**Kick-off memo: mallet-struck flooring nailer**

Floor layers who work without a compressor need a hand-powered nailer for tongue-and-groove hardwood. It drives cleats hidden in the tongue. We plan 4,000 a year, priced in the middle of the market.

**What it must fit**
- Boards 19 mm thick, with the tongue 6.35 to 7.9 mm under the face, and 26 mm boards, whose tongue lies about 6 mm deeper.
- T-head cleats, 50.8 mm long and 1.6 mm thick, with a 3 mm shank and a head 9.5 wide and 2.5 high. They come in flush, square strips of 100.
- The cleat enters at the root of the tongue at 45 degrees, within 2, and its head ends below the wood.

**Use**
- The layer strikes with a 1.8 kg mallet, about 40 J a blow. Driving resistance climbs to about 3 kN at full depth.
- A cleat that is only part driven must be finished by further blows. The tool must not return or feed another cleat before then.
- It must take a fresh strip before the last one runs out, and feed down to the last cleat.
- Layers must be able to nail within 50 mm of a side wall.
- The hand hold sits at least 350 mm above the boards and bears 300 N in any direction.
- Mass is under 3.5 kg without cleats.
- With a full magazine it fits a van shelf space of 700 x 550 mm.
- Sites are dry but full of sawdust. The tool must not mark a prefinished floor.
- Whatever the mallet or the cleats wear out must be renewable with ordinary hand tools.

**Our side**
We make hand tools for the building trades. Dedicated tooling is affordable for the larger pieces, not for every small one. Assembly is by hand at one bench.

**Design reasoning**

## What one blow can do

If resistance climbs evenly to 3 kN over 50 mm, a cleat takes ½ · 3,000 · 0.05 = 75 J. A blow gives 40 J, so the first leaves the cleat about 36 mm in and a second or third finishes it. The ram must therefore stay down between blows.

Other load cases are 3 kN through ram and blade, 300 N at the hand hold, and a blow with energy left over at the end of the stroke.

## Choices that set the layout

| Question | Chosen | Alternative, and why it loses |
|---|---|---|
| Unfinished cleat | Ratchet that frees the ram only at full depth | Plain spring return: beyond 51.8 mm of stroke the cleat's head is below the next cleat's tip, so another slips in on top |
| Magazine | Square to the ram, rising over the laid floor | Level magazine: each cleat would have to be offset 1.6 mm from the next, and bought strips are flush |
| Capacity | 150 cleats, so a strip of 100 goes in with 50 left | 100: no early refill. 200: rail and pusher grow 80 mm each, and the full tool, sole level, is about 575 mm high against 550 |
| Body | Two halves split along the middle | One casting: a 260 mm magazine core with 1.5° draft grows 6.8 mm a side |
| Return spring | In a bore in the ram | Under the ram: only 5 mm is left there at full stroke |

## Putting the cleat at the root of the tongue

The drive axis is at 45° to the sole. Two hardened plates form the nose and end in a square corner 6 mm under the sole. The shear plate bears on the board's edge above the tongue, and the cleat enters 6.3 mm under the face. Two 6 mm polyethylene bases lie under the shoe; removing one lowers the nose 6 mm for 26 mm boards. The same screws serve both settings, with heads sunk 1.5 mm.

An entry fixed at 6.3 mm would suit the highest tongues and lie 1.6 mm above the root of the lowest. So two 0.8 mm shims lie between bases and shoe: with one or both taken out, the cleat enters 7.1 or 7.9 mm under the face, and never more than 0.8 mm above the root.

The shoe's foot stands on the subfloor and has to follow: a gap of 1.6 mm would let the tool lean forward 2.4° (1.6 over the 38 mm from the foot's front edge to the board's edge). It is a 6 mm polyethylene strip, held by two more of the base screws, with 0.8 mm shims of its own. As many lie there as under the shoe, and one more for 26 mm boards; that third one is to come loose in the box and isn't in the model yet. On 26 mm boards the foot then ends 0.2 mm above the subfloor, which is 0.3°.

The waiting cleat's head top is 64.5 mm above the nose corner. The blade starts 1 mm above it and ends 1.5 mm past the corner, so the stroke is 67 mm.

## Letting in one cleat

The channel is 1.8 mm deep, so it holds one 1.6 mm cleat and never two. The strip enters through a T-shaped window in the shear plate. The pusher's nose goes 2.3 mm into that window and presses the last cleat home. It reaches down to 27 mm above the nose corner. Just before the ratchet first holds, the head of a started cleat lies at 36.9 mm (64.5 − 27.6); a nose that ended above the pusher's foot, at 42.5 mm, would let one of the last cleats lean in over it.

The feed spring's rate is 80,000 · 0.7⁴ / (8 · 5.3³ · 298) = 0.054 N/mm. Stretched 60 mm when empty and 300 mm when full, it gives 3 to 16 N.

## Ram and blade

The ram is square, 18.7 mm in a 19 mm steel liner, so that its teeth keep facing the pawl and its blade the channel. Its weakest section under the driving load is about 200 mm²: 3,000 / 200 = 15 MPa, before the bending from a blade 8.7 mm off the axis.

The blade is 10 x 1.5 mm: 3,000 / 15 = 200 MPa in the shank, and 3,000 / 9.5 = 316 MPa where the 1 mm land at its tip meets the cleat's head. When the cleat meets the wood, 58 mm of blade is free between ram and channel. Held at both ends it buckles at 4π² · 210,000 · 2.8 / 58² = 6.9 kN.

The return spring (1 mm wire, 0.236 N/mm) is compressed 64 mm at rest and 131 mm at full stroke: 15 and 31 N.

## A ratchet that lets go only at the bottom

The pawl reaches 10.3 mm from its pivot. A tooth gap offers 8.95 mm, so the pawl cannot swing over and the ram cannot rise. The notches at the ends of the rack offer 10.85 mm, and there it reverses. Fifteen gaps at 2.5 mm pitch hold the ram from 28.6 mm of stroke onward.

The top is left without teeth on purpose. The rising ram arrives with about 1.3 J, and a bounce onto a tooth would leave the blade blocking the next cleat. Two stop screws in sliding blocks give 4.5 mm against rubber to absorb this. I estimate a return of 0.3 J, where about 0.45 J would reach the first gap.

## Hand hold

A separate nylon handle straddles the body's loop and keeps the casting dies short. A 300 N push 150 mm above two bolts 60 mm apart loads each with about 750 N, or 750 / (2 · 14.2) = 26 MPa in shear. Sideways, the hollow 36 x 18 mm neck sees about 16 MPa if the two shells act as one.

## Pieces and how they are made

| Piece | Material | Process, and what it asks |
|---|---|---|
| Body halves, shoe | Aluminium A380 | Die cast, machined, powder coated: 3 to 4 mm walls, draft, open cores |
| Handle shells | PA6-GF30 | Injection moulded: 3 mm wall, no undercut |
| Bases; pawl housing | HDPE; polycarbonate | Injection moulded; one moulding serves both bases, another both housing halves |
| Foot, shims | HDPE | Cut from sheet; the foot rounded below and countersunk |
| Nose plates, blade, pawl | Tool steel O1 | Cut from sheet, hardened; plates and blade ground |
| Ram | 42CrMo4 | Forged, turned, milled, hardened, ground |
| Liner | Mild steel S235 | Sawn tube, broached, case-hardened |
| Rail | Steel DC01 | Rolled from 1 mm strip |
| Connector | Steel DC01 | Laser cut, bent, zinc plated |
| Pusher | Aluminium 6063-T6 | Sawn from extruded profile, milled, hard anodised |
| Spring guide; stop screws | C10C; 42CrMo4 | Cold headed |
| Stop blocks; spring tube | C45; S235 | Sawn from stock |
| Cap; washer and stop springs | NBR | Compression moulded; cut from sheet |
| Springs | Spring steel | Coiled |

Screws, nuts, dowels and spring pins are bought to ISO sizes. Seven M5 screws close the body.

## Building it at one bench

1. Lay pins, feed spring and tube, rail, far stop and liner in the far half, and press in the two dowels that cross the parting. Fit the near stop in the near half, then close and screw the body.
2. Assemble pawl, spring and pins in their housing; slide it in narrow end first and bolt it.
3. Fit dowels, shear plate and wear plate, then the shoe with its bases, foot and shims.
4. Drop in the spring guide and return spring. Insert the ram with cap, washer and blade, hold it down, and fit the stop screws with thread-locker.
5. Load cleats, insert the pusher and hook on the connector.
6. Screw the handle shells together and bolt them to the loop.

## Check against the brief

The model still lacks the third foot shim and three changes that are asked for below before release: the pawl's yielding pivot, a blade that withstands a jam, and dowels that reach into the shoe.

| Target | Verdict |
|---|---|
| Both boards, 45° | Met: entry is 6.3, 7.1 or 7.9 mm under the face, or 6 mm more with one base, so at most 0.8 mm above the root, half a cleat's thickness. The foot meets the subfloor within 0.2 mm, a lean of 0.3° against the 2° allowed |
| Head below the wood | Met on geometry: the blade passes the nose corner by 1.5 mm |
| No return before the cleat is home | Missed in part: the first 28.6 mm is not held. The started cleat still bars the window there, and the pusher's nose reaches at least 9.9 mm below the top of its head (36.9 − 27), so that none of the last cleats can lean in over it. Question to the buyer: may the ram return while the cleat is under 14 mm deep (28.6 − 1 − 13.7)? Holding it sooner needs a stop that throws the ram back less |
| 3 kN driving | Met in normal driving: 316 MPa at the blade's tip, where hardened O1 yields above 1,500, and 6.9 kN to buckle it; the jam case below is open |
| 40 J blows | To be tested |
| Early refill, last cleat | Met: 150 cleats; the pusher enters the window |
| 50 mm from a wall | Met: 36 mm |
| Hold 350 mm up | Met: its underside is at least 374 mm up, even with one base, or 372 without shims |
| 300 N | Bolts hold: 26 MPa, where grade 4.8 yields at about 185 in shear. The neck isn't shown to: its 16 MPa is well under the 100 or so of moist PA6-GF30, but only if the shells act as one, so the shear on their screws and spigots must be worked out; twist, the shell seam and the body's loop are to be tested |
| Under 3.5 kg | Met: 2.7 kg |
| 700 x 550 mm, full | Met: about 595 x 465 mm, sole level |
| Sawdust | To be tested: nothing is sealed |
| No marks | Only polyethylene touches the face in nailing, and any floor the tool is set down on; the steel shear plate bears on the board's edge above the tongue; to be tested |
| Renewable wear pieces | Met for cap, washer, blade and nose plates; the rail and the feed spring need the body opened |
| Middle price | Not costed |
| Tooling for the larger pieces | Open: the small spring guide, stop screws, cap and pawl housing need tools too, to be costed against turned or bought ones |

These weak spots are open:
- A jam at the very top of the stroke leaves 72 mm of blade free, its tip barely guided, and can buckle it at about 2.3 kN. The blade must become thicker or its tip better guided, by a sum for a jammed blow.
- A full blow on a ram that is still rising can overload the pawl's pivot in its plastic housing. The ratchet then no longer holds an unfinished cleat, and that need is missed. Before release the pivot must be made to yield to a ram struck down, but not to one pushing up: its travel, its spring and the room for both in the housing have to be worked out, and it must be tested with such a blow.
- The shoe is held by the clamping friction of its four screws, since the dowels stop in the plates. Longer ones must reach into holes in the shoe.

design.py (build123d, millimetres) builds the pieces and their assembly, and ends with product, the parts list, where each made piece names the folder of its shop programs. Its other words: bodies: what moves as one, the first standing still; joins: how the copies of a body hold; joints: a tree, each at 0 in the pose drawn; stops: copies that meet at the end of a range; followers: pushed along until they touch; springs: their two ends; order: each copy with the way it comes from, and how far; show: about six seconds of the product at work; prop: only held or worked on; digs: goes into the ground; carries: the load of its use; yearly: how many are made in a year; spec: the ratings, loads, sizes and flows of such a product. Part 1 of 2:

FILE: design.py
"""Manual ratcheting flooring nailer for T-head cleats."""
from functools import cache
from math import atan2, cos, degrees, radians, sin, tan

from build123d import *


# The assembly is laid out in side view, z toward the near side. The shoe has x along the sole;
# body and mechanism have x along the magazine and y along the ram; the handle has x along its bolts.
DRIVE_ANGLE = 45
RAM = Rot(0, 0, DRIVE_ANGLE)
GRIP = Pos(-12, 248) * Rot(0, 0, 5)
UP = (Align.CENTER, Align.CENTER, Align.MIN)
DOWN = (Align.CENTER, Align.CENTER, Align.MAX)
PLAY, SLACK = 0.05, 0.15  # a side: between machined faces, and between moulded or formed ones

# Cleats: 16 gauge T-head, 2 in
CLEAT_T, CLEAT_L, CLEAT_W, CLEAT_HEAD_W, CLEAT_HEAD_H = 1.6, 50.8, 3, 9.5, 2.5
CLEATS = 25  # left in the magazine, which takes 150

# The board, 3/4 in tongue-and-groove strip: its tongue lies 6.35 to 7.9 under the face. The nose bears on its edge just above the tongue.
BOARD, BOARD_EDGE, LIP = 19, -6, 6
NOSE_TIP = (RAM.inverse() * Pos(BOARD_EDGE, -LIP)).position

# Ram. Cap, washer and stop springs are one compound, NBR of 80 Shore A.
STROKE, BODY_TOP = 67, 176
WASHER_D, WASHER_T, WASHER_HOLE, WASHER_R = 42, 5, 20, 2.5
FLOOR = 71.5
RAM_END = FLOOR + WASHER_T + STROKE  # the washer takes the whole blow before the ram could reach the floor
SHANK, SHANK_D, ROOT_R = 18.7, 24.5, 1
SHANK_L = BODY_TOP + WASHER_T + STROKE - RAM_END
FLANGE_D, FLANGE_T = 45, 4.5
NECK_D, NECK_L, KNOB_D, KNOB_L = 28, 11, 30, 3  # a mushroom, whose rim holds the cap
CAP_H, CAP_GRIP = 31, 0.25
BORE_D, BORE_L = 10, 90
TEETH, TOOTH_PITCH, TOOTH_DEPTH, TOOTH_L, FIRST_TOOTH = 15, 2.5, 1, 7, 14.5
RACK_W, RACK_SINK, RACK_R = 10, 0.3, 2.5  # the teeth lie sunk between two smooth lands, which bear in the liner
NOTCH_L, NOTCH_DEPTH, NOTCH_GAP = 16, 3.2, 1.75
NOTCHES = [FIRST_TOOTH - NOTCH_GAP - NOTCH_L / 2, FIRST_TOOTH + (TEETH - 1) * TOOTH_PITCH + NOTCH_GAP + NOTCH_L / 2]
SLOT_W, SLOT_L, SLOT_DEPTH = 7, 81, 2.6
BLADE_W, BLADE_T, BLADE_HEAD_D, BLADE_AT, RECESS_DEPTH, RECESS_PLAY = 10, 1.5, 13, 17, 1.5, 0.1  # the long recess keeps the blade straight
BLADE_LAND, BLADE_BEVEL, BLADE_TIP = 1, 15, 65.5  # the bevel pushes the second cleat back
BLADE_L = RAM_END + BLADE_AT - BLADE_TIP
LINER, LINER_WALL, LINER_L = 22, 1.5, 102
LINER_HOLE_D, WINDOW_L, WINDOW_W, WINDOW_R = 11.5, 23, 8, 2.5
GUIDE_D, GUIDE_L, GUIDE_HEAD_D, GUIDE_FOOT, GUIDE_FOOT_T = 6, 80, 15, 11, 2
GUIDE = [(0, -GUIDE_FOOT_T, 0), (GUIDE_HEAD_D / 2, -GUIDE_FOOT_T, 0.5), (GUIDE_HEAD_D / 2, 0, 0.5), (GUIDE_D / 2, 0, 0.3), (GUIDE_D / 2, GUIDE_L, 1), (0, GUIDE_L, 0)]
RAM_SPRING = dict(wire=1, outer=9.3, active_coils=74, free_length=226, fitted_length=RAM_END + BORE_L - FLOOR)

# Stops: two dog screws end the rise in the ram's slots. Their blocks give against rubber springs, which take
# the 1.3 J of the rising ram within the rebound and give back too little to throw it onto the first tooth.
STOP_AT, STOP_HOLE_W, DOG_D, REBOUND = 150, 12, 6, 4.5
STOP_D, STOP_PITCH, STOP_HEAD_D, STOP_HEAD_H, STOP_KEY, DOG_L = 8, 1, 10, 4, 5, 4
BLOCK_W, BLOCK_L, BLOCK_T, BLOCK_Z = 15, 13, 8, LINER / 2 + 0.2
BUFFER_W, BUFFER_L, BUFFER_R, BUFFER_SQUEEZE = 11, 16, 1, 0.5  # its pocket squeezes it lengthwise and leaves room to bulge
BUFFER_END = STOP_AT + BLOCK_L / 2 + BUFFER_L - BUFFER_SQUEEZE
SLOT_AT = STOP_AT - DOG_D / 2 - RAM_END + SLOT_L / 2

# Ratchet: the pawl trails on the teeth and holds the ram down. It can swing over only in the notch at either end,
# so the ram rises only after a full stroke. A spring pulls its tail to the middle, and two ribs end its swing.
CASE_AT, CASE_L, CASE_W, CASE_H, CASE_WALL, CASE_SEAT = (54, 135), 84, 27, 8.5, 2.4, 11.2
KEY_W, KEY_L = 22, 5  # only the housing's narrow end goes home in its pocket
PEGS, PEG_Y, PEG_D, PEG_L = (-16, 29), 8.5, 3, 3
PAWL_AT, SWING = (17, CASE_AT[1]), 46
PAWL_REACH, PAWL_HUB, PAWL_TAIL, TAIL_W, TAIL_EYE, PAWL_T, PIVOT_D, PIVOT_L = 10.3, 8.5, 7.5, 5, 2, 4, 5, 14
PAWL_PINS = (PAWL_AT[0], PAWL_AT[0] + 28)  # the pivot and the spring's anchor
PAWL_SPRING = dict(wire=0.7, outer=8, active_coils=7, free_length=14, fitted_length=PAWL_PINS[1] - PIVOT_D / 2 - PAWL_AT[0] - PAWL_TAIL)  # hooked in the tail's eye and round the anchor

# Nose: the blade runs between the wear plate and the shear plate, whose window lets one cleat in.
PLATE_W, PLATE_TO, WEAR_T, SHEAR_T, WEAR_FROM, SHEAR_FROM = 58, FLOOR - 0.5, 2.8, 3.8, 1.5, 0.2
DOWEL_HOLES = (5.1, 5.5)  # one dowel locates, the other stops a turn
CHANNEL_X, CHANNEL_W, CHANNEL_DEPTH, CHANNEL_R = LINER_WALL - LINER / 2, 10.6, CLEAT_T + 0.2, 0.5
FLARE, FLARE_L, LEAD_IN, LEAD_ANGLE = 3, 4, 0.8, 20  # the channel's mouth leads the blade in
NOSE_X, SEAT_X, NOSE_TOP = CHANNEL_X + SHEAR_T, CHANNEL_X - WEAR_T, 85.5
NOSE_Z, NOSE_SCREWS, DOWEL_AT, DOWEL_D, DOWEL_L = 22, (34, 65), 49.5, 5, 16
NOSE_TAP, NOSE_DRILL, DOWEL_DRILL = 11, 12.6, 10
NOSE_HOLES = [*((y, 6, NOSE_DRILL) for y in NOSE_SCREWS), (DOWEL_AT, DOWEL_D, DOWEL_DRILL)]

# Feed: the cleats hang by their heads in the rail; a spring draws the pusher after them.
RAIL_T, RAIL_R, RAIL_HALF, RAIL_GAP, RAIL_END = 1, 1, 5.9, 1.8, 262
RAIL_TOP, RAIL_LIP, RAIL_HEM, SKIRT_END, SKIRT_CUT = 65.5, 62, 44, 235, 58
RAIL_FROM, RAIL_PIN_AT, RAIL_HOLE_D, ANCHOR_X, PIN_D = NOSE_X + 0.5, (70, 55.5), 3.5, 17, 3
FEED_Y, FEED_Z, TUBE_D, TUBE_WALL, TUBE_X, TUBE_L = 47, -7, 8, 0.5, 42, 172
PIN_HOLES = [((ANCHOR_X, FEED_Y), 19.5), (RAIL_PIN_AT, 12)]  # place, depth
PUSHER_L, PUSHER_X = 330, CHANNEL_X + (CLEATS + 1) * CLEAT_T
PUSHER_END = PUSHER_X + PUSHER_L
WEB_T, FOOT_TOP = 2.6, 39
PUSHER_NOSE, NOSE_R = SHEAR_T - CLEAT_T + 0.1, 3.5  # head and web pass the window and press the last cleat home
HOOK_T, HOOK_R, HOOK_W, HOOK_BACK, HOOK_TAB, HOOK_GAP = 1.5, 0.75, 15, 9, 14, 1.55
HOOK_KNEE, HOOK_ANGLE, HOOK_NOSE, HOOK_EYE, HOOK_WINDOW = 15, 30, 9.5, 3, 14.5
TONGUE_W, TONGUE_L = 8, 8
HOOK_X = PUSHER_END + HOOK_R - (HOOK_R**2 - (WEB_T / 2 + HOOK_R - HOOK_GAP) ** 2) ** 0.5
HOOK_TIP = HOOK_X - HOOK_KNEE - HOOK_NOSE * cos(radians(HOOK_ANGLE))
FEED_SPRING = dict(wire=0.7, outer=6, active_coils=298, free_length=220, fitted_length=round(HOOK_TIP - 0.2 - ANCHOR_X - PIN_D / 2, 1))


def on_loop(x, y, *radius):
    """A place on the handle, in the body's coordinates."""
    p = (RAM.inverse() * GRIP * Pos(x, y)).position
    return (p.X, p.Y, *radius)


# Body: each member is (corners as x, y, radius; half width; edge radius)
WALL, DRAFT, CORE_DRAFT, RIB_T = 3, 2, 3, 2.2
MAG_LOW, MAG_TOP, LOOP_TOP, LOOP_HALF, LOOP_EDGE = 27, 75.5, 14, 15, 9
HOUSING = ([(-28, 30, 8), (30.5, 30, 8), (30.5, BODY_TOP, 9), (-24, BODY_TOP, 8), (-28, 128, 100)], 22, 6)
LOOP = ([(0, 12, 10), (197, 12, 10), (207, 36.5, 6), (267.5, 36.5, 53), on_loop(120, LOOP_TOP, 53), on_loop(-52, LOOP_TOP, 10),
         on_loop(-51, -20.5, 10), on_loop(-28, -20.5, 14), on_loop(-21, -17, 10), on_loop(104, -19.5, 17), (234, MAG_TOP, 17), (0, MAG_TOP, 10)], LOOP_HALF, LOOP_EDGE)
STRUT = ([(12, 153.5, 7), (12, 137, 7), (64, 137, 7), (144, 191.5, 7), (135, 207.5, 7)], 10, 6)
POCKET = ([(18, 152.5, 4), (18, 85, 4), (46.5, 117.5, 4), (81.5, 117.5, 4), (81.5, 152.5, 4)], 13.5, 3)
NOSE = ([(-10, 20, 4), (12, 20, 4), (34.5, -1, 4), (52, 16, 4), (-10, 96, 4)], 30, 2)
FINGER = ([on_loop(52, -15, 2.5), on_loop(65, -21, 10), on_loop(71, -31, 2.5), on_loop(79, -22, 14), on_loop(94, -15, 2.5), on_loop(72, -10, 2.5)], 11, 2)
LUG = ([(172, 33, 2.5), (186, 5, 6), (198, 5, 6), (204, 33, 2.5)], 7.5, 1.5)
PANEL_AT, PANEL_L, PANEL_W = (134.5, 49), 86, 19
BODY_SCREWS = [((x, y), 14) for x in (-16, 16) for y in (100, 160)] + [(on_loop(x, y), 8) for x, y in ((-30, -6.5), (76.5, -9), (129, -24))]  # place, seat
COUNTERBORE_D, BOLTS = 11, (0, 60)
MAG_RIBS = (RAIL_PIN_AT[0], 120, 170)
REGISTER = [((23, 85), 16), (on_loop(30, 0), 11.5)]  # two dowels across the parting, the datum of the nose: place, cored depth
REGISTER_D = {True: DOWEL_D - 0.02, False: DOWEL_D + 0.03}  # pressed into the far half, a slip fit in the near one

# Shoe and bases
BASE_T, STEP_X, SHOE_END, SHOE_HALF, SHOE_WALL, SHOE_FLOOR = 6, -6.5, 131, 35, 3.7, 4
SHIMS, SHIM_T = 2, 0.8  # under the shoe and under its foot; taken out in pairs, they let the nose down to a deeper tongue
SHOE_LOW, SHOE_SEAT = 2 * BASE_T + SHIMS * SHIM_T, 4
FOOT_X, FOOT_W, FOOT_HALF, FOOT_LOW, FOOT_SCREWS = -37, 16, 25, BASE_T + SHIMS * SHIM_T - BOARD, (-8, 8)
SHOE_TOP = [(-78, 42.5, 2), (-62, 58, 4), (42, 46, 500), (SHOE_END + 0.2, 21, 5)]
SHOE_UNDER = [(SHOE_END, SHOE_LOW, 1.5), (STEP_X, SHOE_LOW, 0.5), (STEP_X - 0.7, -LIP, 2.5), (-16, -LIP, 8), (-47, 9.5, 160)]
SHOE_SCREWS = [(y, z) for y in NOSE_SCREWS for z in (-NOSE_Z, NOSE_Z)]
BASE_SCREWS, BOSS_TOP = [(x, z) for x in (30, 120) for z in (-26.5, 26.5)], 21.5  # the front pair stands behind the body's nose, and passes it when one base is left off
HEAD_SUNK = 1.5  # the base screws stay clear of the floor

# Extension handle
HANDLE = [(-15, -8, 5), (77, -8, 10), (84, 7, 10), (66.5, 26.5, 4), (-21.5, 45.5, 120), (-43, 136.5, 7), (70.5, 136.5, 2.5), (49, 170, 2.5), (-74.5, 170, 2.5), (-64, 72, 350)]
FINGER_STOP = [(61, 136.5, 12), (69, 127, 2.6), (74.5, 130.5, 2.6)]
GRIP_AT, GRIP_D, NECK_HALF, FORK_HALF = 149.5, 31, 9, 18.5
HANDLE_SCREWS, HANDLE_SEAT, SPIGOT_D, SPIGOT_L = [(-55, GRIP_AT), (40, GRIP_AT), (-33, 55)], 6, 7.5, 3.5


def outline(corners):
    """A face through corners (x, y, radius)."""
    with BuildSketch() as face:
        with BuildLine():
            FilletPolyline([c[:2] for c in corners], radius=[c[2] for c in corners], close=True)
        make_face()
    return face.sketch


def inward(corners, by):
    """Counter-clockwise corners moved in by a wall; no radius falls under 2.5."""
    moved = []
    for a, b, c in zip(corners[-1:] + corners, corners, corners[1:] + corners[:1]):
        m, n = (Vector(p[1] - q[1], q[0] - p[0]).normalized() for p, q in ((a, b), (b, c)))
        p = Vector(b[:2]) + (m + n) * by / (1 + m.dot(n))
        moved.append((p.X, p.Y, max(b[2] - by, 2.5) if m.cross(n).Z > 0 else b[2] + by))
    return moved


def drafted(face, height, angle, edge=0):
    """A prism on the XY plane that narrows upward, its top edge rounded."""
    with BuildPart() as prism:
        extrude(face, height, dir=(0, 0, 1))
        draft(prism.faces().filter_by(Plane.XY, reverse=True), Plane.XY, angle)
        if edge:
            fillet(prism.edges().group_by(Axis.Z)[-1], edge)
    return prism.part


def pad(member, inset=0):
    """The outside of a member, or with an inset the room in it."""
    corners, half, edge = member
    return drafted(outline(inward(corners, inset)), half - inset, CORE_DRAFT if inset else DRAFT, max(edge - inset, 1))


def seat(x0, x1, y0, y1, depth):
    """A cored pocket from the parting, sized at its floor."""
    s = depth * tan(radians(CORE_DRAFT))
    return drafted(outline([(x0 - s, y0 - s, 0), (x1 + s, y0 - s, 0), (x1 + s, y1 + s, 0), (x0 - s, y1 + s, 0)]), depth, CORE_DRAFT)


def rib(a, b, thick=RIB_T, start=-1, height=32, angle=2.5):
    """A rib from a to b that thickens away from the parting."""
    n = (Vector(b) - Vector(a)).normalized().rotate(Axis.Z, 90) * thick / 2
    ends = [Vector(a) - n, Vector(b) - n, Vector(b) + n, Vector(a) + n]
    return drafted(outline([(p.X, p.Y, 0) for p in ends]), height - start, -angle).moved(Pos(0, 0, start))


def cone(at, d, z0, z1, angle=CORE_DRAFT):
    """A boss or a cored hole, d across at z0, that widens toward z1."""
    radii = d / 2, d / 2 + abs(z1 - z0) * tan(radians(angle))
    return Solid.make_cone(*radii, abs(z1 - z0), Plane((*at, z0), z_dir=(0, 0, z1 - z0)))


def loop_pad(inset=0):
    """Loop handle and magazine, flat underneath."""
    under = Plane((0, MAG_LOW + inset, 0), z_dir=(0, cos(radians(CORE_DRAFT)), -sin(radians(CORE_DRAFT))))
    with BuildPart() as loop:
        add(pad(LOOP, inset))
        split(bisect_by=under)
        fillet(loop.faces().filter_by(under).edges().filter_by(lambda e: e.center().Z > 1), 1 if inset else 2.5)
    return loop.part


def blended(a, b, radius):
    """Two members joined by a fillet."""
    with BuildPart() as joined:
        add([a, b])
        fillet(new_edges(a, b, combined=joined.part).filter_by(lambda e: e.bounding_box().max.Z > 0.01), radius)
    return joined.part


@cache
def body_form():
    """The outside that both halves share, with stock on the nose."""
    frame = blended(blended(loop_pad(), pad(FINGER) + pad(LUG), 2), pad(HOUSING), 6)
    with BuildPart() as form:
        add(blended(blended(frame, pad(NOSE), 7), blended(pad(POCKET), pad(STRUT), 3), 2.5))
        add(rib((-45, 0), (NOSE_X - 1.6, 0), 2 * NOSE_TOP, angle=DRAFT), mode=Mode.SUBTRACT)
        with BuildSketch(Plane.XY.offset(LOOP_HALF)), Locations(PANEL_AT):
            RectangleRounded(PANEL_L, PANEL_W, 2.5)
        extrude(amount=-0.4, mode=Mode.SUBTRACT)
        add([cone(at, COUNTERBORE_D, z, 30, 2) for at, z in BODY_SCREWS], mode=Mode.SUBTRACT)
        with BuildSketch(mode=Mode.PRIVATE) as slot:
            run = REBOUND - (STOP_HOLE_W - STOP_HEAD_D) / 2
            SlotCenterPoint((0, STOP_AT + run / 2), (0, STOP_AT), STOP_HOLE_W)
        add(drafted(slot.sketch, 10, -CORE_DRAFT).moved(Pos(0, 0, BLOCK_Z + BLOCK_T + 0.1)), mode=Mode.SUBTRACT)
    return form.part


def body_skin(far):
    """A half as the cover die forms it: the pawl bolt's head lies in the near one, its nut in the far one."""
    with BuildPart() as skin:
        add(body_form())
        with BuildSketch() as recess, Locations(CASE_AT):
            RegularPolygon(4.15, 6, major_radius=False) if far else Circle(6.2)
        add(drafted(recess.sketch, 5, -CORE_DRAFT).moved(Pos(0, 0, CASE_SEAT)), mode=Mode.SUBTRACT)
    return skin.part

@cache
def body_rooms():
    """The hollows that both halves share: ribbed rooms, and the seats of the mechanism."""
    case_x, case_y = CASE_AT
    half, key_x = LINER / 2 + SLACK, case_x - CASE_L / 2 + KEY_L - 0.5
    with BuildPart() as rooms:
        add([pad(HOUSING, WALL), loop_pad(WALL), pad(STRUT, WALL), pad(POCKET, WALL), pad(NOSE, WALL)])
        walls = [rib((-40, 42), (NOSE_X + 2, 42), 92), rib((-12, FLOOR - 2.5), (half + 2, FLOOR - 2.5), 4.8, angle=1.5)]
        walls += [rib((-32, y), (x, y), thick) for x, y, thick in ((32, 100, RIB_T), (32, 160, RIB_T), (-16, 160, 9), (-16, 100, 9))]
        walls += [rib((x, case_y + way * (CASE_W / 2 + 1.7)), (85, case_y + way * (CASE_W / 2 + 1.7)), 3.4) for x, way in ((-32, -1), (5, 1))]
        walls += [rib((5, case_y + way * (KEY_W / 2 + 1.7)), (key_x + 1, case_y + way * (KEY_W / 2 + 1.7)), 3.4) for way in (-1, 1)]
        walls += [rib((0, STOP_AT - 11), (0, BODY_TOP), BLOCK_W + 4, start=half - 1)]
        walls += [rib((x, 160), (x, BODY_TOP), 5, angle=1.5) for x in (-11.5, 11.5)]  # these carry the washer's seat and the liner's mouth
        walls += [cone(at, 9.5, -1, 30, 1.5) for at, deep in REGISTER] + [rib(REGISTER[0][0], (32, REGISTER[0][0][1]), 7)]
        walls += [rib((x, MAG_LOW), (x, MAG_TOP)) for x in MAG_RIBS]
        walls += [rib((x, y + 12), (x + 11, y - 12)) for x, y in ((82, 172), (104, 183))]
        walls += [rib(on_loop(x, -20), on_loop(x, LOOP_TOP)) for x in (*BOLTS, 30)]
        walls += [cone(at, 10, -1, 30) for at, z in BODY_SCREWS] + [cone(at, COUNTERBORE_D + 5, z - WALL, 30) for at, z in BODY_SCREWS]
        walls += [cone(on_loop(x, 0), 10.5, -1, 30) for x in BOLTS] + [cone(CASE_AT, 17, CASE_H - 1, 30)]
        walls += [rib((NOSE_X, y), (NOSE_X + deep + 3, y), d + 4, start=NOSE_Z - d / 2 - 2.5) for y, d, deep in NOSE_HOLES]
        walls += [rib((8, 62.5), (16, 62.5), 5, start=18.5), rib((-5, 78), (3, 78), 5, start=18.5), rib((8, 153.5), (24, 153.5), 4, start=11.5)]  # webs that blunt the die's wedges
        add(walls, mode=Mode.SUBTRACT)
        add([cone(on_loop(71.5, -21.5), 4, 8, -1), cone((43, 25.5), 6.5, 12, -1), *(cone(at, 3.5, deep, -1, 1.5) for at, deep in REGISTER)])
        add([seat(-half, half, FLOOR, FLOOR + LINER_L + 0.4, half),
             seat(-SHANK / 2 - 0.4, SHANK / 2 + 0.4, BODY_TOP - 10, BODY_TOP + 5, SHANK / 2 + 0.4),
             seat(-10, GUIDE_FOOT / 2 + 0.1, FLOOR - GUIDE_FOOT_T, FLOOR + 5, GUIDE_FOOT / 2 + 0.1),
             seat(-BLOCK_W / 2 - 0.1, BLOCK_W / 2 + 0.1, STOP_AT - BLOCK_L / 2, BUFFER_END, BLOCK_Z + BLOCK_T + 0.1),
             *(seat(x, case_x + CASE_L / 2, case_y - w / 2 - SLACK, case_y + w / 2 + SLACK, CASE_H + SLACK) for x, w in ((4, KEY_W), (key_x, CASE_W))),
             seat(-10, RAIL_END + 10, RAIL_LIP - RAIL_T - SLACK, RAIL_TOP + RAIL_T + SLACK, RAIL_HALF + RAIL_T + SLACK),
             seat(-10, RAIL_END + 10, 4, RAIL_TOP, RAIL_GAP + RAIL_T + 0.4)])
    return rooms.part


def body_core(far):
    """All that the ejector die forms. The far half cradles the feed spring and its tube."""
    with BuildPart() as core:
        add(body_rooms())
        if far:
            depth = TUBE_D / 2 - FEED_Z + PLAY
            add([rib((x, FEED_Y - 9), (x, RAIL_LIP - 2), 4, start=3) for x in (TUBE_X, TUBE_X + TUBE_L)], mode=Mode.SUBTRACT)
            add([cone((ANCHOR_X, FEED_Y), 6.5, depth - 1, 30, 1.5), rib((ANCHOR_X, FEED_Y), (ANCHOR_X + 6, FEED_Y + 4.5), 5, start=18.5), cone(RAIL_PIN_AT, 7, 3, 30, 1.5)], mode=Mode.SUBTRACT)
            add([seat(TUBE_X - 0.2, TUBE_X + TUBE_L + 0.2, FEED_Y - TUBE_D / 2, FEED_Y + TUBE_D / 2, depth),
                 seat(ANCHOR_X - 5, RAIL_END, FEED_Y - 3.3, FEED_Y + 3.3, depth - 0.7), seat(SKIRT_END, RAIL_END, FEED_Y - 9, FEED_Y, depth - 0.7)])
        add([cone(at, 3.3 if far else 5.5, z + 1, -1, 1.5) for at, z in BODY_SCREWS])
        add([cone(on_loop(x, 0), 5.4, LOOP_HALF + 1, -1, 1.5) for x in BOLTS] + [cone(CASE_AT, 5.3, CASE_SEAT + 0.1, 0, 1.5)])
    return core.part

def make_body(far):
    with BuildPart() as body:
        add(body_skin(far))
        add(body_core(far), mode=Mode.SUBTRACT)
        with BuildSketch(), Locations((NOSE_X, NOSE_TOP - 2)):
            RectangleRounded(14, NOSE_TOP, 6, align=Align.MAX)
        extrude(amount=40, mode=Mode.SUBTRACT)
        with Locations(Plane.YZ.offset(NOSE_X)):
            with Locations([(y, NOSE_Z) for y in NOSE_SCREWS]):
                Cylinder(3, NOSE_TAP, align=UP, mode=Mode.SUBTRACT)
                Cylinder(2.5, NOSE_DRILL, align=UP, mode=Mode.SUBTRACT)
            with Locations((DOWEL_AT, NOSE_Z)):
                Cylinder(DOWEL_D / 2 - 0.01, DOWEL_DRILL, align=UP, mode=Mode.SUBTRACT)
        with Locations([at for at, deep in REGISTER]):
            Cylinder(REGISTER_D[far] / 2, DOWEL_DRILL, align=UP, mode=Mode.SUBTRACT)
        if far:
            with Locations([at for at, z in BODY_SCREWS]):
                Cylinder(2.5, 20, align=UP, mode=Mode.SUBTRACT)  # M5
            for at, depth in PIN_HOLES:
                with Locations(at):
                    Cylinder(PIN_D / 2, depth, align=UP, mode=Mode.SUBTRACT)
            mirror(about=Plane.XY, mode=Mode.REPLACE)
    return body.part


def make_near_body():
    return make_body(far=False)


def make_far_body():
    return make_body(far=True)


def across(face, half, angle=0, at=0):
    """A side view drawn out to both sides, half wide at y = at, widening upward by the angle."""
    with BuildPart() as block:
        extrude(face, half, both=True)
        if angle:
            draft(block.faces().filter_by(Plane.XY), Plane.XZ.offset(-at), angle)
    return block.part


def dimple(y, z, grow=0):
    """A pocket under the shoe's front for the head of a screw, or grown by a wall."""
    x, up, down = SEAT_X - SHOE_SEAT + grow, y + 5.8 + grow, y - 5.6 - 0.4 * grow
    side = RAM * outline([(x, up, 0), (x - 25, up, 0), (x - 25, down - 28, 0), (x, down, 0)])
    return across(side, 6.4 + grow, -2.5, (RAM * Pos(x, up)).position.Y).moved(Pos(0, 0, z))


@cache
def shoe_skin():
    with BuildPart() as skin:
        add(across(outline(SHOE_TOP + SHOE_UNDER), SHOE_HALF, 1, SHOE_LOW))
        fillet(skin.edges().filter_by(lambda e: abs(e.center().Z) > 30), 1)
        add(across(outline([(FOOT_X - 5.6, 11, 0), (FOOT_X - 5, FOOT_LOW, 1), (FOOT_X + 5, FOOT_LOW, 1), (FOOT_X + 5.6, 5, 0)]), 13, 2, FOOT_LOW))  # carries the foot, between the dimples
        add([dimple(y, z) for y, z in SHOE_SCREWS], mode=Mode.SUBTRACT)
    return skin.part


@cache
def shoe_core():
    """The open tray, the mouth for the nose plates, and the ribbed hollow behind their seat."""
    inner, floor = SHOE_HALF - SHOE_WALL, SHOE_LOW + SHOE_FLOOR
    lip, mouth = [(RAM * Pos(SEAT_X, y)).position for y in (10, -2)]
    boss = drafted(outline([(-6.5, -8.5, 3), (6.5, -8.5, 3), (6.5, 8.5, 3), (-6.5, 8.5, 3)]), BOSS_TOP - floor + 1, 5, 1)
    with BuildPart() as bed:
        add([dimple(y, z, SHOE_SEAT + 0.5) for y, z in SHOE_SCREWS])
        add(across(outline([(-80, -20, 0), (0, -20, 0), (0, 60, 0), (-80, 60, 0)]), 1.3, -1.2, 50))
        split(bisect_by=Plane(lip, z_dir=(RAM * Pos(1, 0)).position), keep=Keep.BOTTOM)
    with BuildPart() as core:
        tray = [(-70.5, 70, 0), (-69.5, 39.3, 1.5), (-44.6, 12.9, 100), (lip.X, lip.Y, 0), (mouth.X, mouth.Y, 0), (SHOE_LOW - 15, mouth.Y, 0), (SHOE_LOW - 14, floor, 0), (140, floor, 0), (140, 70, 0)]
        add(across(outline(tray), inner, 2, floor))
        fillet(core.edges().filter_by(lambda e: abs(e.center().Z) > 30), 1.5)
        add([bed.part, across(outline([(28, floor - 1, 0), (53, floor - 1, 0), (29, 50, 2.5)]), 3, -2, floor)], mode=Mode.SUBTRACT)
        add([Pos(x, floor - 1, z * 1.1) * Rot(-90, 0, 0) * boss for x, z in BASE_SCREWS], mode=Mode.SUBTRACT)
        add([Rot(-90, 0, 0) * cone((x, -z), 3.5, SHOE_LOW - 1, BOSS_TOP + 1, 1.5) for x, z in BASE_SCREWS])
    return core.part


def make_shoe():
    with BuildPart() as shoe:
        add(shoe_skin())
        add(shoe_core(), mode=Mode.SUBTRACT)
        with Locations([RAM * Pos(SEAT_X, y, z) * Rot(0, -90, 0) for y, z in SHOE_SCREWS]):
            Cylinder(3.3, SHOE_SEAT, align=UP, mode=Mode.SUBTRACT)
        with Locations([Pos(x, SHOE_LOW, z) * Rot(-90, 0, 0) for x, z in BASE_SCREWS]):
            Cylinder(2.5, BOSS_TOP - SHOE_LOW, align=UP, mode=Mode.SUBTRACT)  # M5
        with Locations([Pos(FOOT_X, FOOT_LOW, z) * Rot(-90, 0, 0) for z in FOOT_SCREWS]):
            Cylinder(2.5, 16, align=UP, mode=Mode.SUBTRACT)  # M5
    return shoe.part


def base_skin():
    with BuildPart() as skin:
        with BuildSketch() as plan:
            with Locations((STEP_X + 0.5, 0)):
                RectangleRounded(SHOE_END - STEP_X - 0.5, 2 * SHOE_HALF, 2, align=(Align.MIN, Align.CENTER))
                SlotOverall(24, 8, mode=Mode.SUBTRACT)  # clears the cleats
        add(drafted(plan.sketch, BASE_T, 1))
        with Locations([(x, z, BASE_T - HEAD_SUNK + 0.5) for x, z in BASE_SCREWS]):
            Cylinder(6.1, HEAD_SUNK, align=UP, mode=Mode.SUBTRACT)
            CounterSinkHole(2.75, 6.1, BASE_T, 90)
    return skin.part


def base_core():
    """Pockets keep the wall even. The two bases lie rib to rib, so that each backs the other's screw seats."""
    with BuildPart() as core:
        add(seat(STEP_X + 3.5, SHOE_END - 3, 3 - SHOE_HALF, SHOE_HALF - 3, BASE_T / 2))
        ribs = [rib((x, -40), (x, 40), 2) for x in range(12, 121, 18)] + [rib((-10, y), (140, y), 2) for y in (-11, 11)]
        add([*ribs, rib((-10, 0), (9, 0), 14), *(cone(at, 14.5, -1, BASE_T) for at in BASE_SCREWS)], mode=Mode.SUBTRACT)
    return core.part


def make_base():
    with BuildPart() as base:
        add(base_skin())
        add(base_core(), mode=Mode.SUBTRACT)
    return base.part


def make_shim():
    """Cut to the outline of a base."""
    with BuildPart() as shim:
        with BuildSketch():
            with Locations((STEP_X + 0.5, 0)):
                RectangleRounded(SHOE_END - STEP_X - 0.5, 2 * SHOE_HALF, 2, align=(Align.MIN, Align.CENTER))
                SlotOverall(24, 8, mode=Mode.SUBTRACT)  # clears the cleats
            with Locations(BASE_SCREWS):
                Circle(2.75, mode=Mode.SUBTRACT)
        extrude(amount=SHIM_T)
    return shim.part


def make_foot_shim():
    with BuildPart() as shim:
        with BuildSketch():
            RectangleRounded(FOOT_W, 2 * FOOT_HALF, 2)
            with Locations([(0, z) for z in FOOT_SCREWS]):
                Circle(2.75, mode=Mode.SUBTRACT)
        extrude(amount=SHIM_T)
    return shim.part


def make_foot():
    """As thick as a base, with the same sunk screws."""
    with BuildPart() as foot:
        with BuildSketch():
            RectangleRounded(FOOT_W, 2 * FOOT_HALF, 2)
        extrude(amount=BASE_T)
        fillet(foot.edges().group_by(Axis.Z)[-1], 1)
        with Locations([(0, z, BASE_T - HEAD_SUNK + 0.5) for z in FOOT_SCREWS]):
            Cylinder(6.1, HEAD_SUNK, align=UP, mode=Mode.SUBTRACT)
            CounterSinkHole(2.75, 6.1, BASE_T, 90)
    return foot.part


def handle_form(inset=0):
    """The handle's side view, cut by its section: fork, neck and round grip."""
    with BuildPart() as form:
        with BuildSketch(Plane.YZ) as section:
            add(outline([(-15, 0, 0), (GRIP_AT, 0, 0), (GRIP_AT, NECK_HALF - inset, 0), (20, NECK_HALF - inset, 6), (9.5, FORK_HALF - inset, 11), (-15, FORK_HALF - inset, 0)]))
            with Locations((GRIP_AT, 0)):
                Circle(GRIP_D / 2 - inset)
            fillet(section.vertices().filter_by_position(Axis.X, 130, 145).sort_by(Axis.Y)[-1], 3 + inset)
        extrude(amount=100, both=True)
        side = inward(HANDLE, inset) if inset else HANDLE[:6] + FINGER_STOP + HANDLE[7:]
        add(drafted(outline(side), FORK_HALF + 1, 1.5), mode=Mode.INTERSECT)
    return form.part


@cache
def handle_skin():
    with BuildPart() as skin:
        add(handle_form())
        sides = skin.faces().filter_by(lambda f: 0 < f.normal_at().Z < 0.05)
        crown = (skin.faces() - sides).sort_by(Axis.Z)[1:]
        fillet([e for e in sides.edges() if e in crown.edges()], 2.4)
    return skin.part


def saddle():
    """The room that the loop takes in the handle's fork."""
    return drafted(outline([(-60, -25, 10), (110, -25, 10), (110, LOOP_TOP + 0.1, 10), (-60, LOOP_TOP + 0.1, 10)]), LOOP_HALF + SLACK, DRAFT, LOOP_EDGE)


def handle_core(far):
    """The ribbed room, the saddle and the holes."""
    with BuildPart() as core:
        add(handle_form(WALL))
        walls = [rib((-90, 0), (100, 0), 2 * (LOOP_TOP + WALL), angle=1)]
        walls += [rib((-90, y), (20, y), 1.6, angle=0.5) for y in (55, 85, 112)] + [rib((x, 10), (x, 55), 1.6, angle=0.5) for x in (-10, 20)]
        walls += [rib((x, 130), (x, 170), 1.6, angle=0.5) for x in (-35, 0)]
        walls += [cone(at, SPIGOT_D + 3.5 * far, -SPIGOT_L, 20, 0.5) for at in HANDLE_SCREWS]
        add(walls, mode=Mode.SUBTRACT)
        add(saddle())
        add([cone((x, 0), 5.4, FORK_HALF + 1, 10, 1) for x in BOLTS])
        add(drafted(outline([(59.5, 141, 0), (70, 129.3, 0.8), (71.6, 130.6, 0.8), (63.5, 143, 0)]), NECK_HALF - WALL, 1))
        for at, deep in zip(HANDLE_SCREWS, (12.5, 12.5, 7.5)):
            add([cone(at, 3.8, HANDLE_SEAT + 1, 0, 1), cone(at, SPIGOT_D + 2 * SLACK, SPIGOT_L, -1, 1)] if far else cone(at, 2.6, deep, -SPIGOT_L - 1, 0.5))
    return core.part


def handle_half_skin(far):
    """The far half has recesses for the screws; the near one's bosses reach across into it."""
    with BuildPart() as skin:
        add(handle_skin())
        if far:
            add([cone(at, 7.2, HANDLE_SEAT, 20, 0.5) for at in HANDLE_SCREWS], mode=Mode.SUBTRACT)
        else:
            add([cone(at, SPIGOT_D, -SPIGOT_L, 1, 0.5) for at in HANDLE_SCREWS])
    return skin.part


def make_handle(far):
    with BuildPart() as handle:
        add(handle_half_skin(far))
        add(handle_core(far), mode=Mode.SUBTRACT)
        if far:
            mirror(about=Plane.XY, mode=Mode.REPLACE)
    return handle.part


def make_near_handle():
    return make_handle(far=False)


def make_far_handle():
    return make_handle(far=True)


def ram_profile():
    """Shank, flange, neck and knob as radius, height and corner radius."""
    top = SHANK_L + FLANGE_T
    return [(SHANK_D / 2, 0, 0), (SHANK_D / 2, SHANK_L, ROOT_R), (FLANGE_D / 2, SHANK_L, 0.5), (FLANGE_D / 2, top, 0.5), (NECK_D / 2, top, ROOT_R),
            (NECK_D / 2, top + NECK_L - (KNOB_D - NECK_D) / 2, 0.5), (KNOB_D / 2, top + NECK_L, 0.2), (KNOB_D / 2 - KNOB_L, top + NECK_L + KNOB_L, 2.5)]


def ram_pockets():
    """For each flat its pockets and their depths, x along the ram: the rack with its notches, the stop slots, the blade's recess."""
    with BuildSketch() as rack, Locations((sum(NOTCHES) / 2, 0)):
        RectangleRounded(NOTCHES[1] - NOTCHES[0] + NOTCH_L, RACK_W, RACK_R)
    with BuildSketch() as notches, Locations([(x, 0) for x in NOTCHES]):
        RectangleRounded(NOTCH_L, RACK_W, RACK_R)
    with BuildSketch() as slot, Locations((SLOT_AT, 0)):
        SlotOverall(SLOT_L, SLOT_W)
    with BuildSketch() as recess, Locations((BLADE_AT, 0)):
        Circle(BLADE_HEAD_D / 2 + RECESS_PLAY)
        Rectangle(BLADE_AT + 7, BLADE_W + 2 * RECESS_PLAY, align=(Align.MAX, Align.CENTER))
    return {(1, 0, 0): [(rack.sketch, RACK_SINK), (notches.sketch, NOTCH_DEPTH)], (0, 1, 0): [(slot.sketch, SLOT_DEPTH)],
            (0, -1, 0): [(slot.sketch, SLOT_DEPTH)], (-1, 0, 0): [(recess.sketch, RECESS_DEPTH)]}


def tooth_gap():
    """A vee across the rack, with the cutter's cone at each end."""
    with BuildPart() as gap:
        with BuildSketch(Plane.XZ):
            Polygon((0, -TOOTH_DEPTH), (0, TOOTH_DEPTH), (-TOOTH_DEPTH, 0), align=None)
        extrude(amount=TOOTH_L / 2, both=True)
        with Locations((0, -TOOTH_L / 2), (0, TOOTH_L / 2)):
            Cone(TOOTH_DEPTH, 0, TOOTH_DEPTH, rotation=(0, -90, 0), align=UP)
    return gap.part


def make_ram():
    gap = tooth_gap()
    with BuildPart() as ram:
        with BuildSketch(Plane.XZ):
            add(outline([(0, 0, 0), *ram_profile(), (0, ram_profile()[-1][1], 0)]))
        revolve()
        flat = across(outline([(SHANK / 2, -1, 0), (30, -1, 0), (30, SHANK_L, 0), (SHANK / 2, SHANK_L, ROOT_R)]), 20)
        add([Rot(0, 0, a) * Rot(90, 0, 0) * flat for a in (0, 90, 180, 270)], mode=Mode.SUBTRACT)
        Cylinder(BORE_D / 2, BORE_L, align=UP, mode=Mode.SUBTRACT)
        for normal, pockets in ram_pockets().items():
            for pocket, depth in pockets:
                with BuildSketch(Plane((0, 0, 0), (0, 0, 1), normal).offset(SHANK / 2)):
                    add(pocket)
                extrude(amount=-depth, mode=Mode.SUBTRACT)
        with Locations([(SHANK / 2 - RACK_SINK, 0, FIRST_TOOTH + k * TOOTH_PITCH) for k in range(TEETH)]):
            add(gap, mode=Mode.SUBTRACT)
    return ram.part


def cap_core():
    """The hollow has the shape of neck and knob, a little smaller: its lip is stretched over the knob and closes behind it."""
    lip, rim, crown = [(r - CAP_GRIP, z - SHANK_L - FLANGE_T, radius) for r, z, radius in ram_profile()[-3:]]
    return revolve(Plane.XZ * outline([(0, 0, 0), (lip[0], 0, 0), (*lip[:2], 0), rim, crown, (0, crown[1], 0)]))


def cap_skin():
    return revolve(Plane.XZ * outline([(0, 0, 0), (FLANGE_D / 2, 0, 0), (FLANGE_D / 2 - 0.5, CAP_H, 3), (0, CAP_H, 0)]))


def make_cap():
    with BuildPart() as cap:
        add(cap_skin())
        add(cap_core(), mode=Mode.SUBTRACT)
    return cap.part


def make_washer():
    with BuildPart() as washer:
        Cylinder(WASHER_D / 2, WASHER_T, align=UP)
        with BuildSketch():
            RectangleRounded(WASHER_HOLE, WASHER_HOLE, WASHER_R)
        extrude(amount=WASHER_T, mode=Mode.SUBTRACT)
    return washer.part

def make_blade():
    with BuildPart() as blade:
        with BuildSketch() as plan:
            Circle(BLADE_HEAD_D / 2)
            Rectangle(BLADE_W, BLADE_L, align=(Align.CENTER, Align.MAX))
            fillet(plan.vertices().filter_by_position(Axis.Y, -BLADE_HEAD_D / 2, -1), 1)
        extrude(amount=BLADE_T)
        split(bisect_by=Plane(Pos(0, -BLADE_L, BLADE_LAND) * Rot(BLADE_BEVEL, 0, 0)), keep=Keep.BOTTOM)
    return blade.part


def make_liner():
    with BuildPart() as liner:
        with BuildSketch():
            RectangleRounded(LINER, LINER, LINER_WALL + 0.5)
            RectangleRounded(LINER - 2 * LINER_WALL, LINER - 2 * LINER_WALL, 0.5, mode=Mode.SUBTRACT)
        extrude(amount=LINER_L)
        with BuildSketch(Plane.XZ), Locations((0, STOP_AT + REBOUND / 2 - FLOOR)):
            Circle(LINER_HOLE_D / 2)
        extrude(amount=LINER, both=True, mode=Mode.SUBTRACT)
        with BuildSketch(Plane.YZ), Locations((0, PAWL_AT[1] - FLOOR)):
            RectangleRounded(WINDOW_W, WINDOW_L, WINDOW_R)
        extrude(amount=LINER, mode=Mode.SUBTRACT)
    return liner.part


def make_guide():
    with BuildPart() as guide:
        with BuildSketch(Plane.XZ):
            add(outline(GUIDE))
        revolve()
        Box(GUIDE_FOOT, GUIDE_FOOT, 3 * GUIDE_L, mode=Mode.INTERSECT)
    return guide.part


def make_block():
    with BuildPart() as block:
        Box(BLOCK_W, BLOCK_L, BLOCK_T, align=UP)
        with Locations((0, 0, BLOCK_T)):
            CounterBoreHole(STOP_D / 2, STOP_D / 2 + 0.1, STOP_PITCH)  # M8 x 1, relieved for the screw's run-out
    return block.part


def make_stop_spring():
    with BuildPart() as buffer:
        with BuildSketch():
            RectangleRounded(BUFFER_W, BUFFER_L, BUFFER_R, align=(Align.CENTER, Align.MIN))
        extrude(amount=BLOCK_T)
    return buffer.part


def make_stop_screw():
    with BuildPart() as screw:
        Cylinder(STOP_HEAD_D / 2, STOP_HEAD_H, align=UP)
        chamfer(screw.edges().sort_by(Axis.Z)[-1], 0.4)
        with BuildSketch(Plane.XY.offset(STOP_HEAD_H)):
            RegularPolygon(STOP_KEY / 2, 6, major_radius=False)
        extrude(amount=-3, mode=Mode.SUBTRACT)
        Cylinder(STOP_D / 2, BLOCK_T, align=DOWN)  # M8 x 1
        Cylinder(DOG_D / 2, BLOCK_T + DOG_L, align=DOWN)
    return screw.part


def make_tube(d, wall, length):
    with BuildPart() as tube:
        Cylinder(d / 2, length, align=UP)
        Hole(d / 2 - wall)
    return tube.part


def make_spring(size):
    return make_tube(size["outer"], size["wire"], size["fitted_length"])


def make_spring_tube():
    return make_tube(TUBE_D, TUBE_WALL, TUBE_L)


def make_pawl():
    with BuildPart() as pawl:
        with BuildSketch() as plan:
            Circle(PAWL_HUB / 2)
            SlotCenterPoint((PAWL_TAIL / 2, 0), (0, 0), TAIL_W)
            add(outline([(-PAWL_REACH - 1.4, 0, 0.4), (0, -2.7, 0), (0, 2.7, 0)]))
            fillet(plan.vertices().filter_by_position(Axis.X, -PAWL_HUB / 2, PAWL_HUB / 2).filter_by(lambda v: abs(v.Y) > 1), 1)
            Circle(PIVOT_D / 2 + PLAY, mode=Mode.SUBTRACT)
            with Locations((PAWL_TAIL, 0)):
                Circle(TAIL_EYE / 2, mode=Mode.SUBTRACT)
        extrude(amount=PAWL_T)
    return pawl.part


def case_skin():
    """Each half has its pegs on one side and its sockets on the other."""
    x, key = CASE_L / 2, KEY_L - CASE_L / 2
    half = [(-x, -KEY_W / 2, 1.5), (key, -KEY_W / 2, 1.5), (key + (CASE_W - KEY_W) / 2, -CASE_W / 2, 1.5), (x, -CASE_W / 2, 1.5)]
    with BuildPart() as skin:
        add(drafted(outline(half + [(u, -v, r) for u, v, r in half[::-1]]), CASE_H, 1, 1))
        with Locations([(at, PEG_Y) for at in PEGS]):
            Cylinder(PEG_D / 2, PEG_L, align=DOWN)
        chamfer(skin.edges().group_by(Axis.Z)[0], 0.4)
        add([cone((at, way * PEG_Y), PEG_D, PEG_L, CASE_H + 1, 1) for at in PEGS for way in (-1, 1)], mode=Mode.SUBTRACT)
    return skin.part


def case_core():
    """One moulding serves as either half."""
    pivot, anchor = (x - CASE_AT[0] for x in PAWL_PINS)
    x, y, key, depth = CASE_L / 2 - CASE_WALL, CASE_W / 2 - CASE_WALL - 0.3, KEY_W / 2 - CASE_WALL - 0.3, CASE_H - CASE_WALL
    with BuildPart() as core:
        add([seat(KEY_L + 3 - x, x, -y, y, depth), seat(-x, 0, -key, key, depth), seat(-CASE_L, 0, -key, key, PAWL_T / 2 + 0.2)])
        walls = [cone((0, 0), 9.4, -1, CASE_H, 1), cone((pivot, 0), 11, PAWL_T / 2 + 0.2, CASE_H, 1), cone((anchor, 0), 9.4, PAWL_SPRING["outer"] / 2 + 0.3, CASE_H, 1)]
        walls += [cone((at, way * PEG_Y), PEG_D + 3.5, -1, CASE_H, 1) for at in PEGS for way in (-1, 1)]
        walls += [rib((PEGS[1], -y), (PEGS[1], y), 1.6, angle=0.5)]
        walls += [Pos(pivot, 0) * Rot(0, 0, way * SWING) * rib((PAWL_HUB / 2, way * (TAIL_W / 2 + 1.1)), (13, way * (TAIL_W / 2 + 1.1)), angle=0.5) for way in (-1, 1)]
        add(walls, mode=Mode.SUBTRACT)
        add([cone((0, 0), 5.3, CASE_H + 0.1, -1, 1), *(cone((at, 0), PIVOT_D + PLAY, PIVOT_L / 2 + 0.1, 0, 0.5) for at in (pivot, anchor))])
        with Locations([(at, -PEG_Y) for at in PEGS]):
            Cylinder(PEG_D / 2 - 0.03, PEG_L, align=UP)
    return core.part


def make_case():
    with BuildPart() as case:
        add(case_skin())
        add(case_core(), mode=Mode.SUBTRACT)
    return case.part

def plate_plan(start, window):
    """A nose plate as it is cut; the shear plate has a window for one cleat."""
    low = RAIL_LIP + CLEAT_HEAD_H - CLEAT_L - 1.5
    shank, head = CLEAT_W / 2 + 0.8, CLEAT_HEAD_W / 2 + 0.75
    half = [(shank, low, 1.5), (shank, RAIL_LIP - 0.5, 0.5), (head, RAIL_LIP - 0.5, 0.5), (head, RAIL_TOP, 0.5)]
    with BuildSketch() as plan:
        with Locations((0, (start + PLATE_TO) / 2)):
            RectangleRounded(PLATE_W, PLATE_TO - start, 2)
        with Locations([(z, y) for y, z in SHOE_SCREWS]):
            Circle(3.3, mode=Mode.SUBTRACT)
        if window:
            add(outline(half + [(-x, y, r) for x, y, r in half[::-1]]), mode=Mode.SUBTRACT)
    return plan.sketch


def nose_plate(back, thickness, start, window):
    """Together the plates end in a square corner: one face bears on the board's edge, the other clears its tongue."""
    tip = Pos(0, NOSE_TIP.Y, back - NOSE_TIP.X)
    with BuildPart() as plate:
        extrude(plate_plan(start, window), thickness)
        for x, d in zip((-NOSE_Z, NOSE_Z), DOWEL_HOLES):
            with Locations((x, DOWEL_AT)):
                Hole(d / 2)
        split(bisect_by=Plane(tip * Rot(-DRIVE_ANGLE, 0, 0)))
        split(bisect_by=Plane(tip * Rot(90 - DRIVE_ANGLE, 0, 0)), keep=Keep.BOTTOM)
    return plate.part


def make_wear_plate():
    with BuildPart() as plate:
        add(nose_plate(CHANNEL_X, WEAR_T, WEAR_FROM, window=False))
        split(bisect_by=Plane(Pos(0, PLATE_TO, LEAD_IN) * Rot(LEAD_ANGLE, 0, 0)))
    return plate.part


def channel_plan():
    """The drive channel with its flared mouth, drawn on past both ends of the plate."""
    x = CHANNEL_W / 2
    half = [(x, -12, 5), (x, PLATE_TO - FLARE_L, 2), (x + 2 * FLARE, PLATE_TO + FLARE_L, 5), (x + 2 * FLARE, PLATE_TO + 12, 5)]
    return outline(half + [(-u, v, r) for u, v, r in half[::-1]])


def make_shear_plate():
    with BuildPart() as channel:
        extrude(channel_plan(), CHANNEL_DEPTH, dir=(0, 0, 1))
        fillet(channel.edges().group_by(Axis.Z)[0], CHANNEL_R)
    with BuildPart() as plate:
        add(nose_plate(NOSE_X, SHEAR_T, SHEAR_FROM, window=True))
        add(channel.part.moved(Pos(0, 0, SHEAR_T - CHANNEL_DEPTH)), mode=Mode.SUBTRACT)
    return plate.part


def along_magazine(half, length):
    """A section given as (y, z, radius) for one side, drawn out along x."""
    with BuildPart() as bar:
        with BuildSketch(Plane.YZ):
            add(outline(half + [(y, -z, r) for y, z, r in half[::-1]]))
        extrude(amount=length)
    return bar.part


def make_rail():
    t, r, big = RAIL_T, RAIL_R, RAIL_R + RAIL_T
    with BuildPart() as rail:
        add(along_magazine([(RAIL_TOP, RAIL_HALF, r), (RAIL_LIP, RAIL_HALF, r), (RAIL_LIP, RAIL_GAP, big), (RAIL_HEM, RAIL_GAP, 0), (RAIL_HEM, RAIL_GAP + t, 0),
                            (RAIL_LIP - t, RAIL_GAP + t, r), (RAIL_LIP - t, RAIL_HALF + t, big), (RAIL_TOP + t, RAIL_HALF + t, big)], RAIL_END - RAIL_FROM))
        with Locations((RAIL_PIN_AT[0] - RAIL_FROM, RAIL_PIN_AT[1])):
            Cylinder(RAIL_HOLE_D / 2, 5, align=DOWN, mode=Mode.SUBTRACT)
        with Locations((SKIRT_END - RAIL_FROM, SKIRT_CUT)):
            Box(40, 20, 20, align=(Align.MIN, Align.MAX, Align.CENTER), mode=Mode.SUBTRACT)
    return rail.part


def make_pusher():
    """Its foot is cut back on both sides of the nose, and stops on the shear plate when the magazine is empty."""
    with BuildPart() as pusher:
        add(along_magazine([(RAIL_TOP - 0.5, 4.5, 0.6), (RAIL_LIP + 0.1, 4.5, 0.5), (RAIL_LIP + 0.1, WEB_T / 2, 0.5), (FOOT_TOP, WEB_T / 2, 0.5), (FOOT_TOP - 1.5, 2.8, 0.5), (MAG_LOW, 2.8, 0.8)], PUSHER_L))
        for side in (-1, 1):  # between the cuts the nose runs on down, as wide as a cleat's shank
            with BuildSketch(Plane.XY.offset(side * CLEAT_W / 2)), Locations((PUSHER_NOSE, FOOT_TOP + NOSE_R)):
                RectangleRounded(20, 30, NOSE_R, align=Align.MAX)
            extrude(amount=side * 5, mode=Mode.SUBTRACT)
    return pusher.part


def make_connector():
    """A plate with a finger tab, a nose for the spring, and a tongue lanced out to hook over the pusher's end."""
    t, z, root = HOOK_T, HOOK_GAP + HOOK_T / 2, HOOK_R + HOOK_T
    nose = Pos(-HOOK_KNEE, 0, -z) * Rot(0, -HOOK_ANGLE, 0)
    tip = (nose * Pos(-HOOK_NOSE, 0)).position
    with BuildPart() as hook:
        with BuildSketch(Plane.XZ):
            with BuildLine():
                FilletPolyline((tip.X, tip.Z), (-HOOK_KNEE, -z), (HOOK_BACK, -z), (HOOK_BACK, -z - HOOK_TAB), radius=HOOK_R + t / 2)
            trace(line_width=t)
        extrude(amount=HOOK_W / 2, both=True)
        with Locations((root + t, 0, -z)):
            Box(HOOK_WINDOW + t, TONGUE_W + 2 * t, 2 * t, align=(Align.MAX, Align.CENTER, Align.CENTER), mode=Mode.SUBTRACT)
        with BuildSketch(Plane.XZ):
            with BuildLine():
                FilletPolyline((root + t, -z), (t / 2, -z), (t / 2, z), (-TONGUE_L, z), radius=HOOK_R + t / 2)
            trace(line_width=t)
        extrude(amount=TONGUE_W / 2, both=True)
        for plane, length, width in ((Plane(nose), HOOK_NOSE, HOOK_W), (Plane.XY.offset(z), TONGUE_L, TONGUE_W)):
            with BuildSketch(plane):
                Polygon((-length, width / 6), (-2, width / 2), (-length - 1, width / 2), (-length - 1, width / 6), align=None)
                mirror(about=Plane.XZ)
            extrude(amount=t, both=True, mode=Mode.SUBTRACT)
        with Locations(nose * Pos(HOOK_EYE - HOOK_NOSE, 0)):
            Cylinder(HOOK_EYE / 2, 2 * t, mode=Mode.SUBTRACT)
    return hook.part


def make_cleats(count):
    top = RAIL_LIP + CLEAT_HEAD_H
    return along_magazine([(top, CLEAT_HEAD_W / 2, 0.5), (RAIL_LIP, CLEAT_HEAD_W / 2, 0.5), (RAIL_LIP, CLEAT_W / 2, 0), (top - CLEAT_L + 6, CLEAT_W / 2, 0), (top - CLEAT_L, 0.2, 0)], count * CLEAT_T)


def make_cap_screw(d, length, head):
    with BuildPart() as screw:
        Cylinder(head / 2, d, align=UP)
        chamfer(screw.edges().sort_by(Axis.Z)[-1], 0.4)
        with BuildSketch(Plane.XY.offset(d)):
            RegularPolygon((d - 1) / 2, 6, major_radius=False)
        extrude(amount=-0.55 * d, mode=Mode.SUBTRACT)
        Cylinder(d / 2, length, align=DOWN)
    return screw.part


def make_pan_screw(d, length, head, high):
    with BuildPart() as screw:
        Cylinder(head / 2, high, align=UP)
        fillet(screw.edges().sort_by(Axis.Z)[-1], 0.6 * high)
        with BuildSketch(Plane.XY.offset(high)):
            Rectangle(d, d / 5)
            Rectangle(d / 5, d)
        extrude(amount=-0.6 * high, mode=Mode.SUBTRACT)
        Cylinder(d / 2, length, align=DOWN)
    return screw.part


def make_sunk_screw():
    with BuildPart() as screw:
        Cone(2.5, 5.6, 3.1, align=DOWN)
        Cylinder(2.5, 20, align=DOWN)
        with BuildSketch():
            RegularPolygon(1.5, 6, major_radius=False)
        extrude(amount=-2, mode=Mode.SUBTRACT)
    return screw.part


def make_hex_bolt():
    with BuildPart() as bolt:
        with BuildSketch():
            RegularPolygon(4, 6, major_radius=False)
        extrude(amount=3.5)
        Cylinder(2.5, 30, align=DOWN)
    return bolt.part


def make_lock_nut():
    with BuildPart() as nut:
        with BuildSketch():
            RegularPolygon(4, 6, major_radius=False)
        extrude(amount=4.7)
        Cylinder(3.7, 6.2, align=UP)
        Hole(2.5)
    return nut.part


def make_pin(d, length):
    with BuildPart() as pin:
        Cylinder(d / 2, length, align=UP)
        chamfer(pin.edges().filter_by(GeomType.CIRCLE), d / 10)
    return pin.part


LEAN = degrees(atan2(BOARD, SHOE_END - FOOT_X - FOOT_W / 2 + 1))  # set down, it rests on the foot's rounded rear edge
SOLE = Pos(0, 0, SHOE_END * sin(radians(LEAN))) * Rot(90, 0, 0) * Rot(0, 0, -LEAN)
BODY, TOP = SOLE * RAM, SOLE * GRIP
ALONG_RAM, ALONG_MAG, FLIP = Rot(-90, 0, 0), Rot(0, 90, 0), Rot(180, 0, 0)
SIDES = (BODY, BODY * Rot(0, 180, 0))
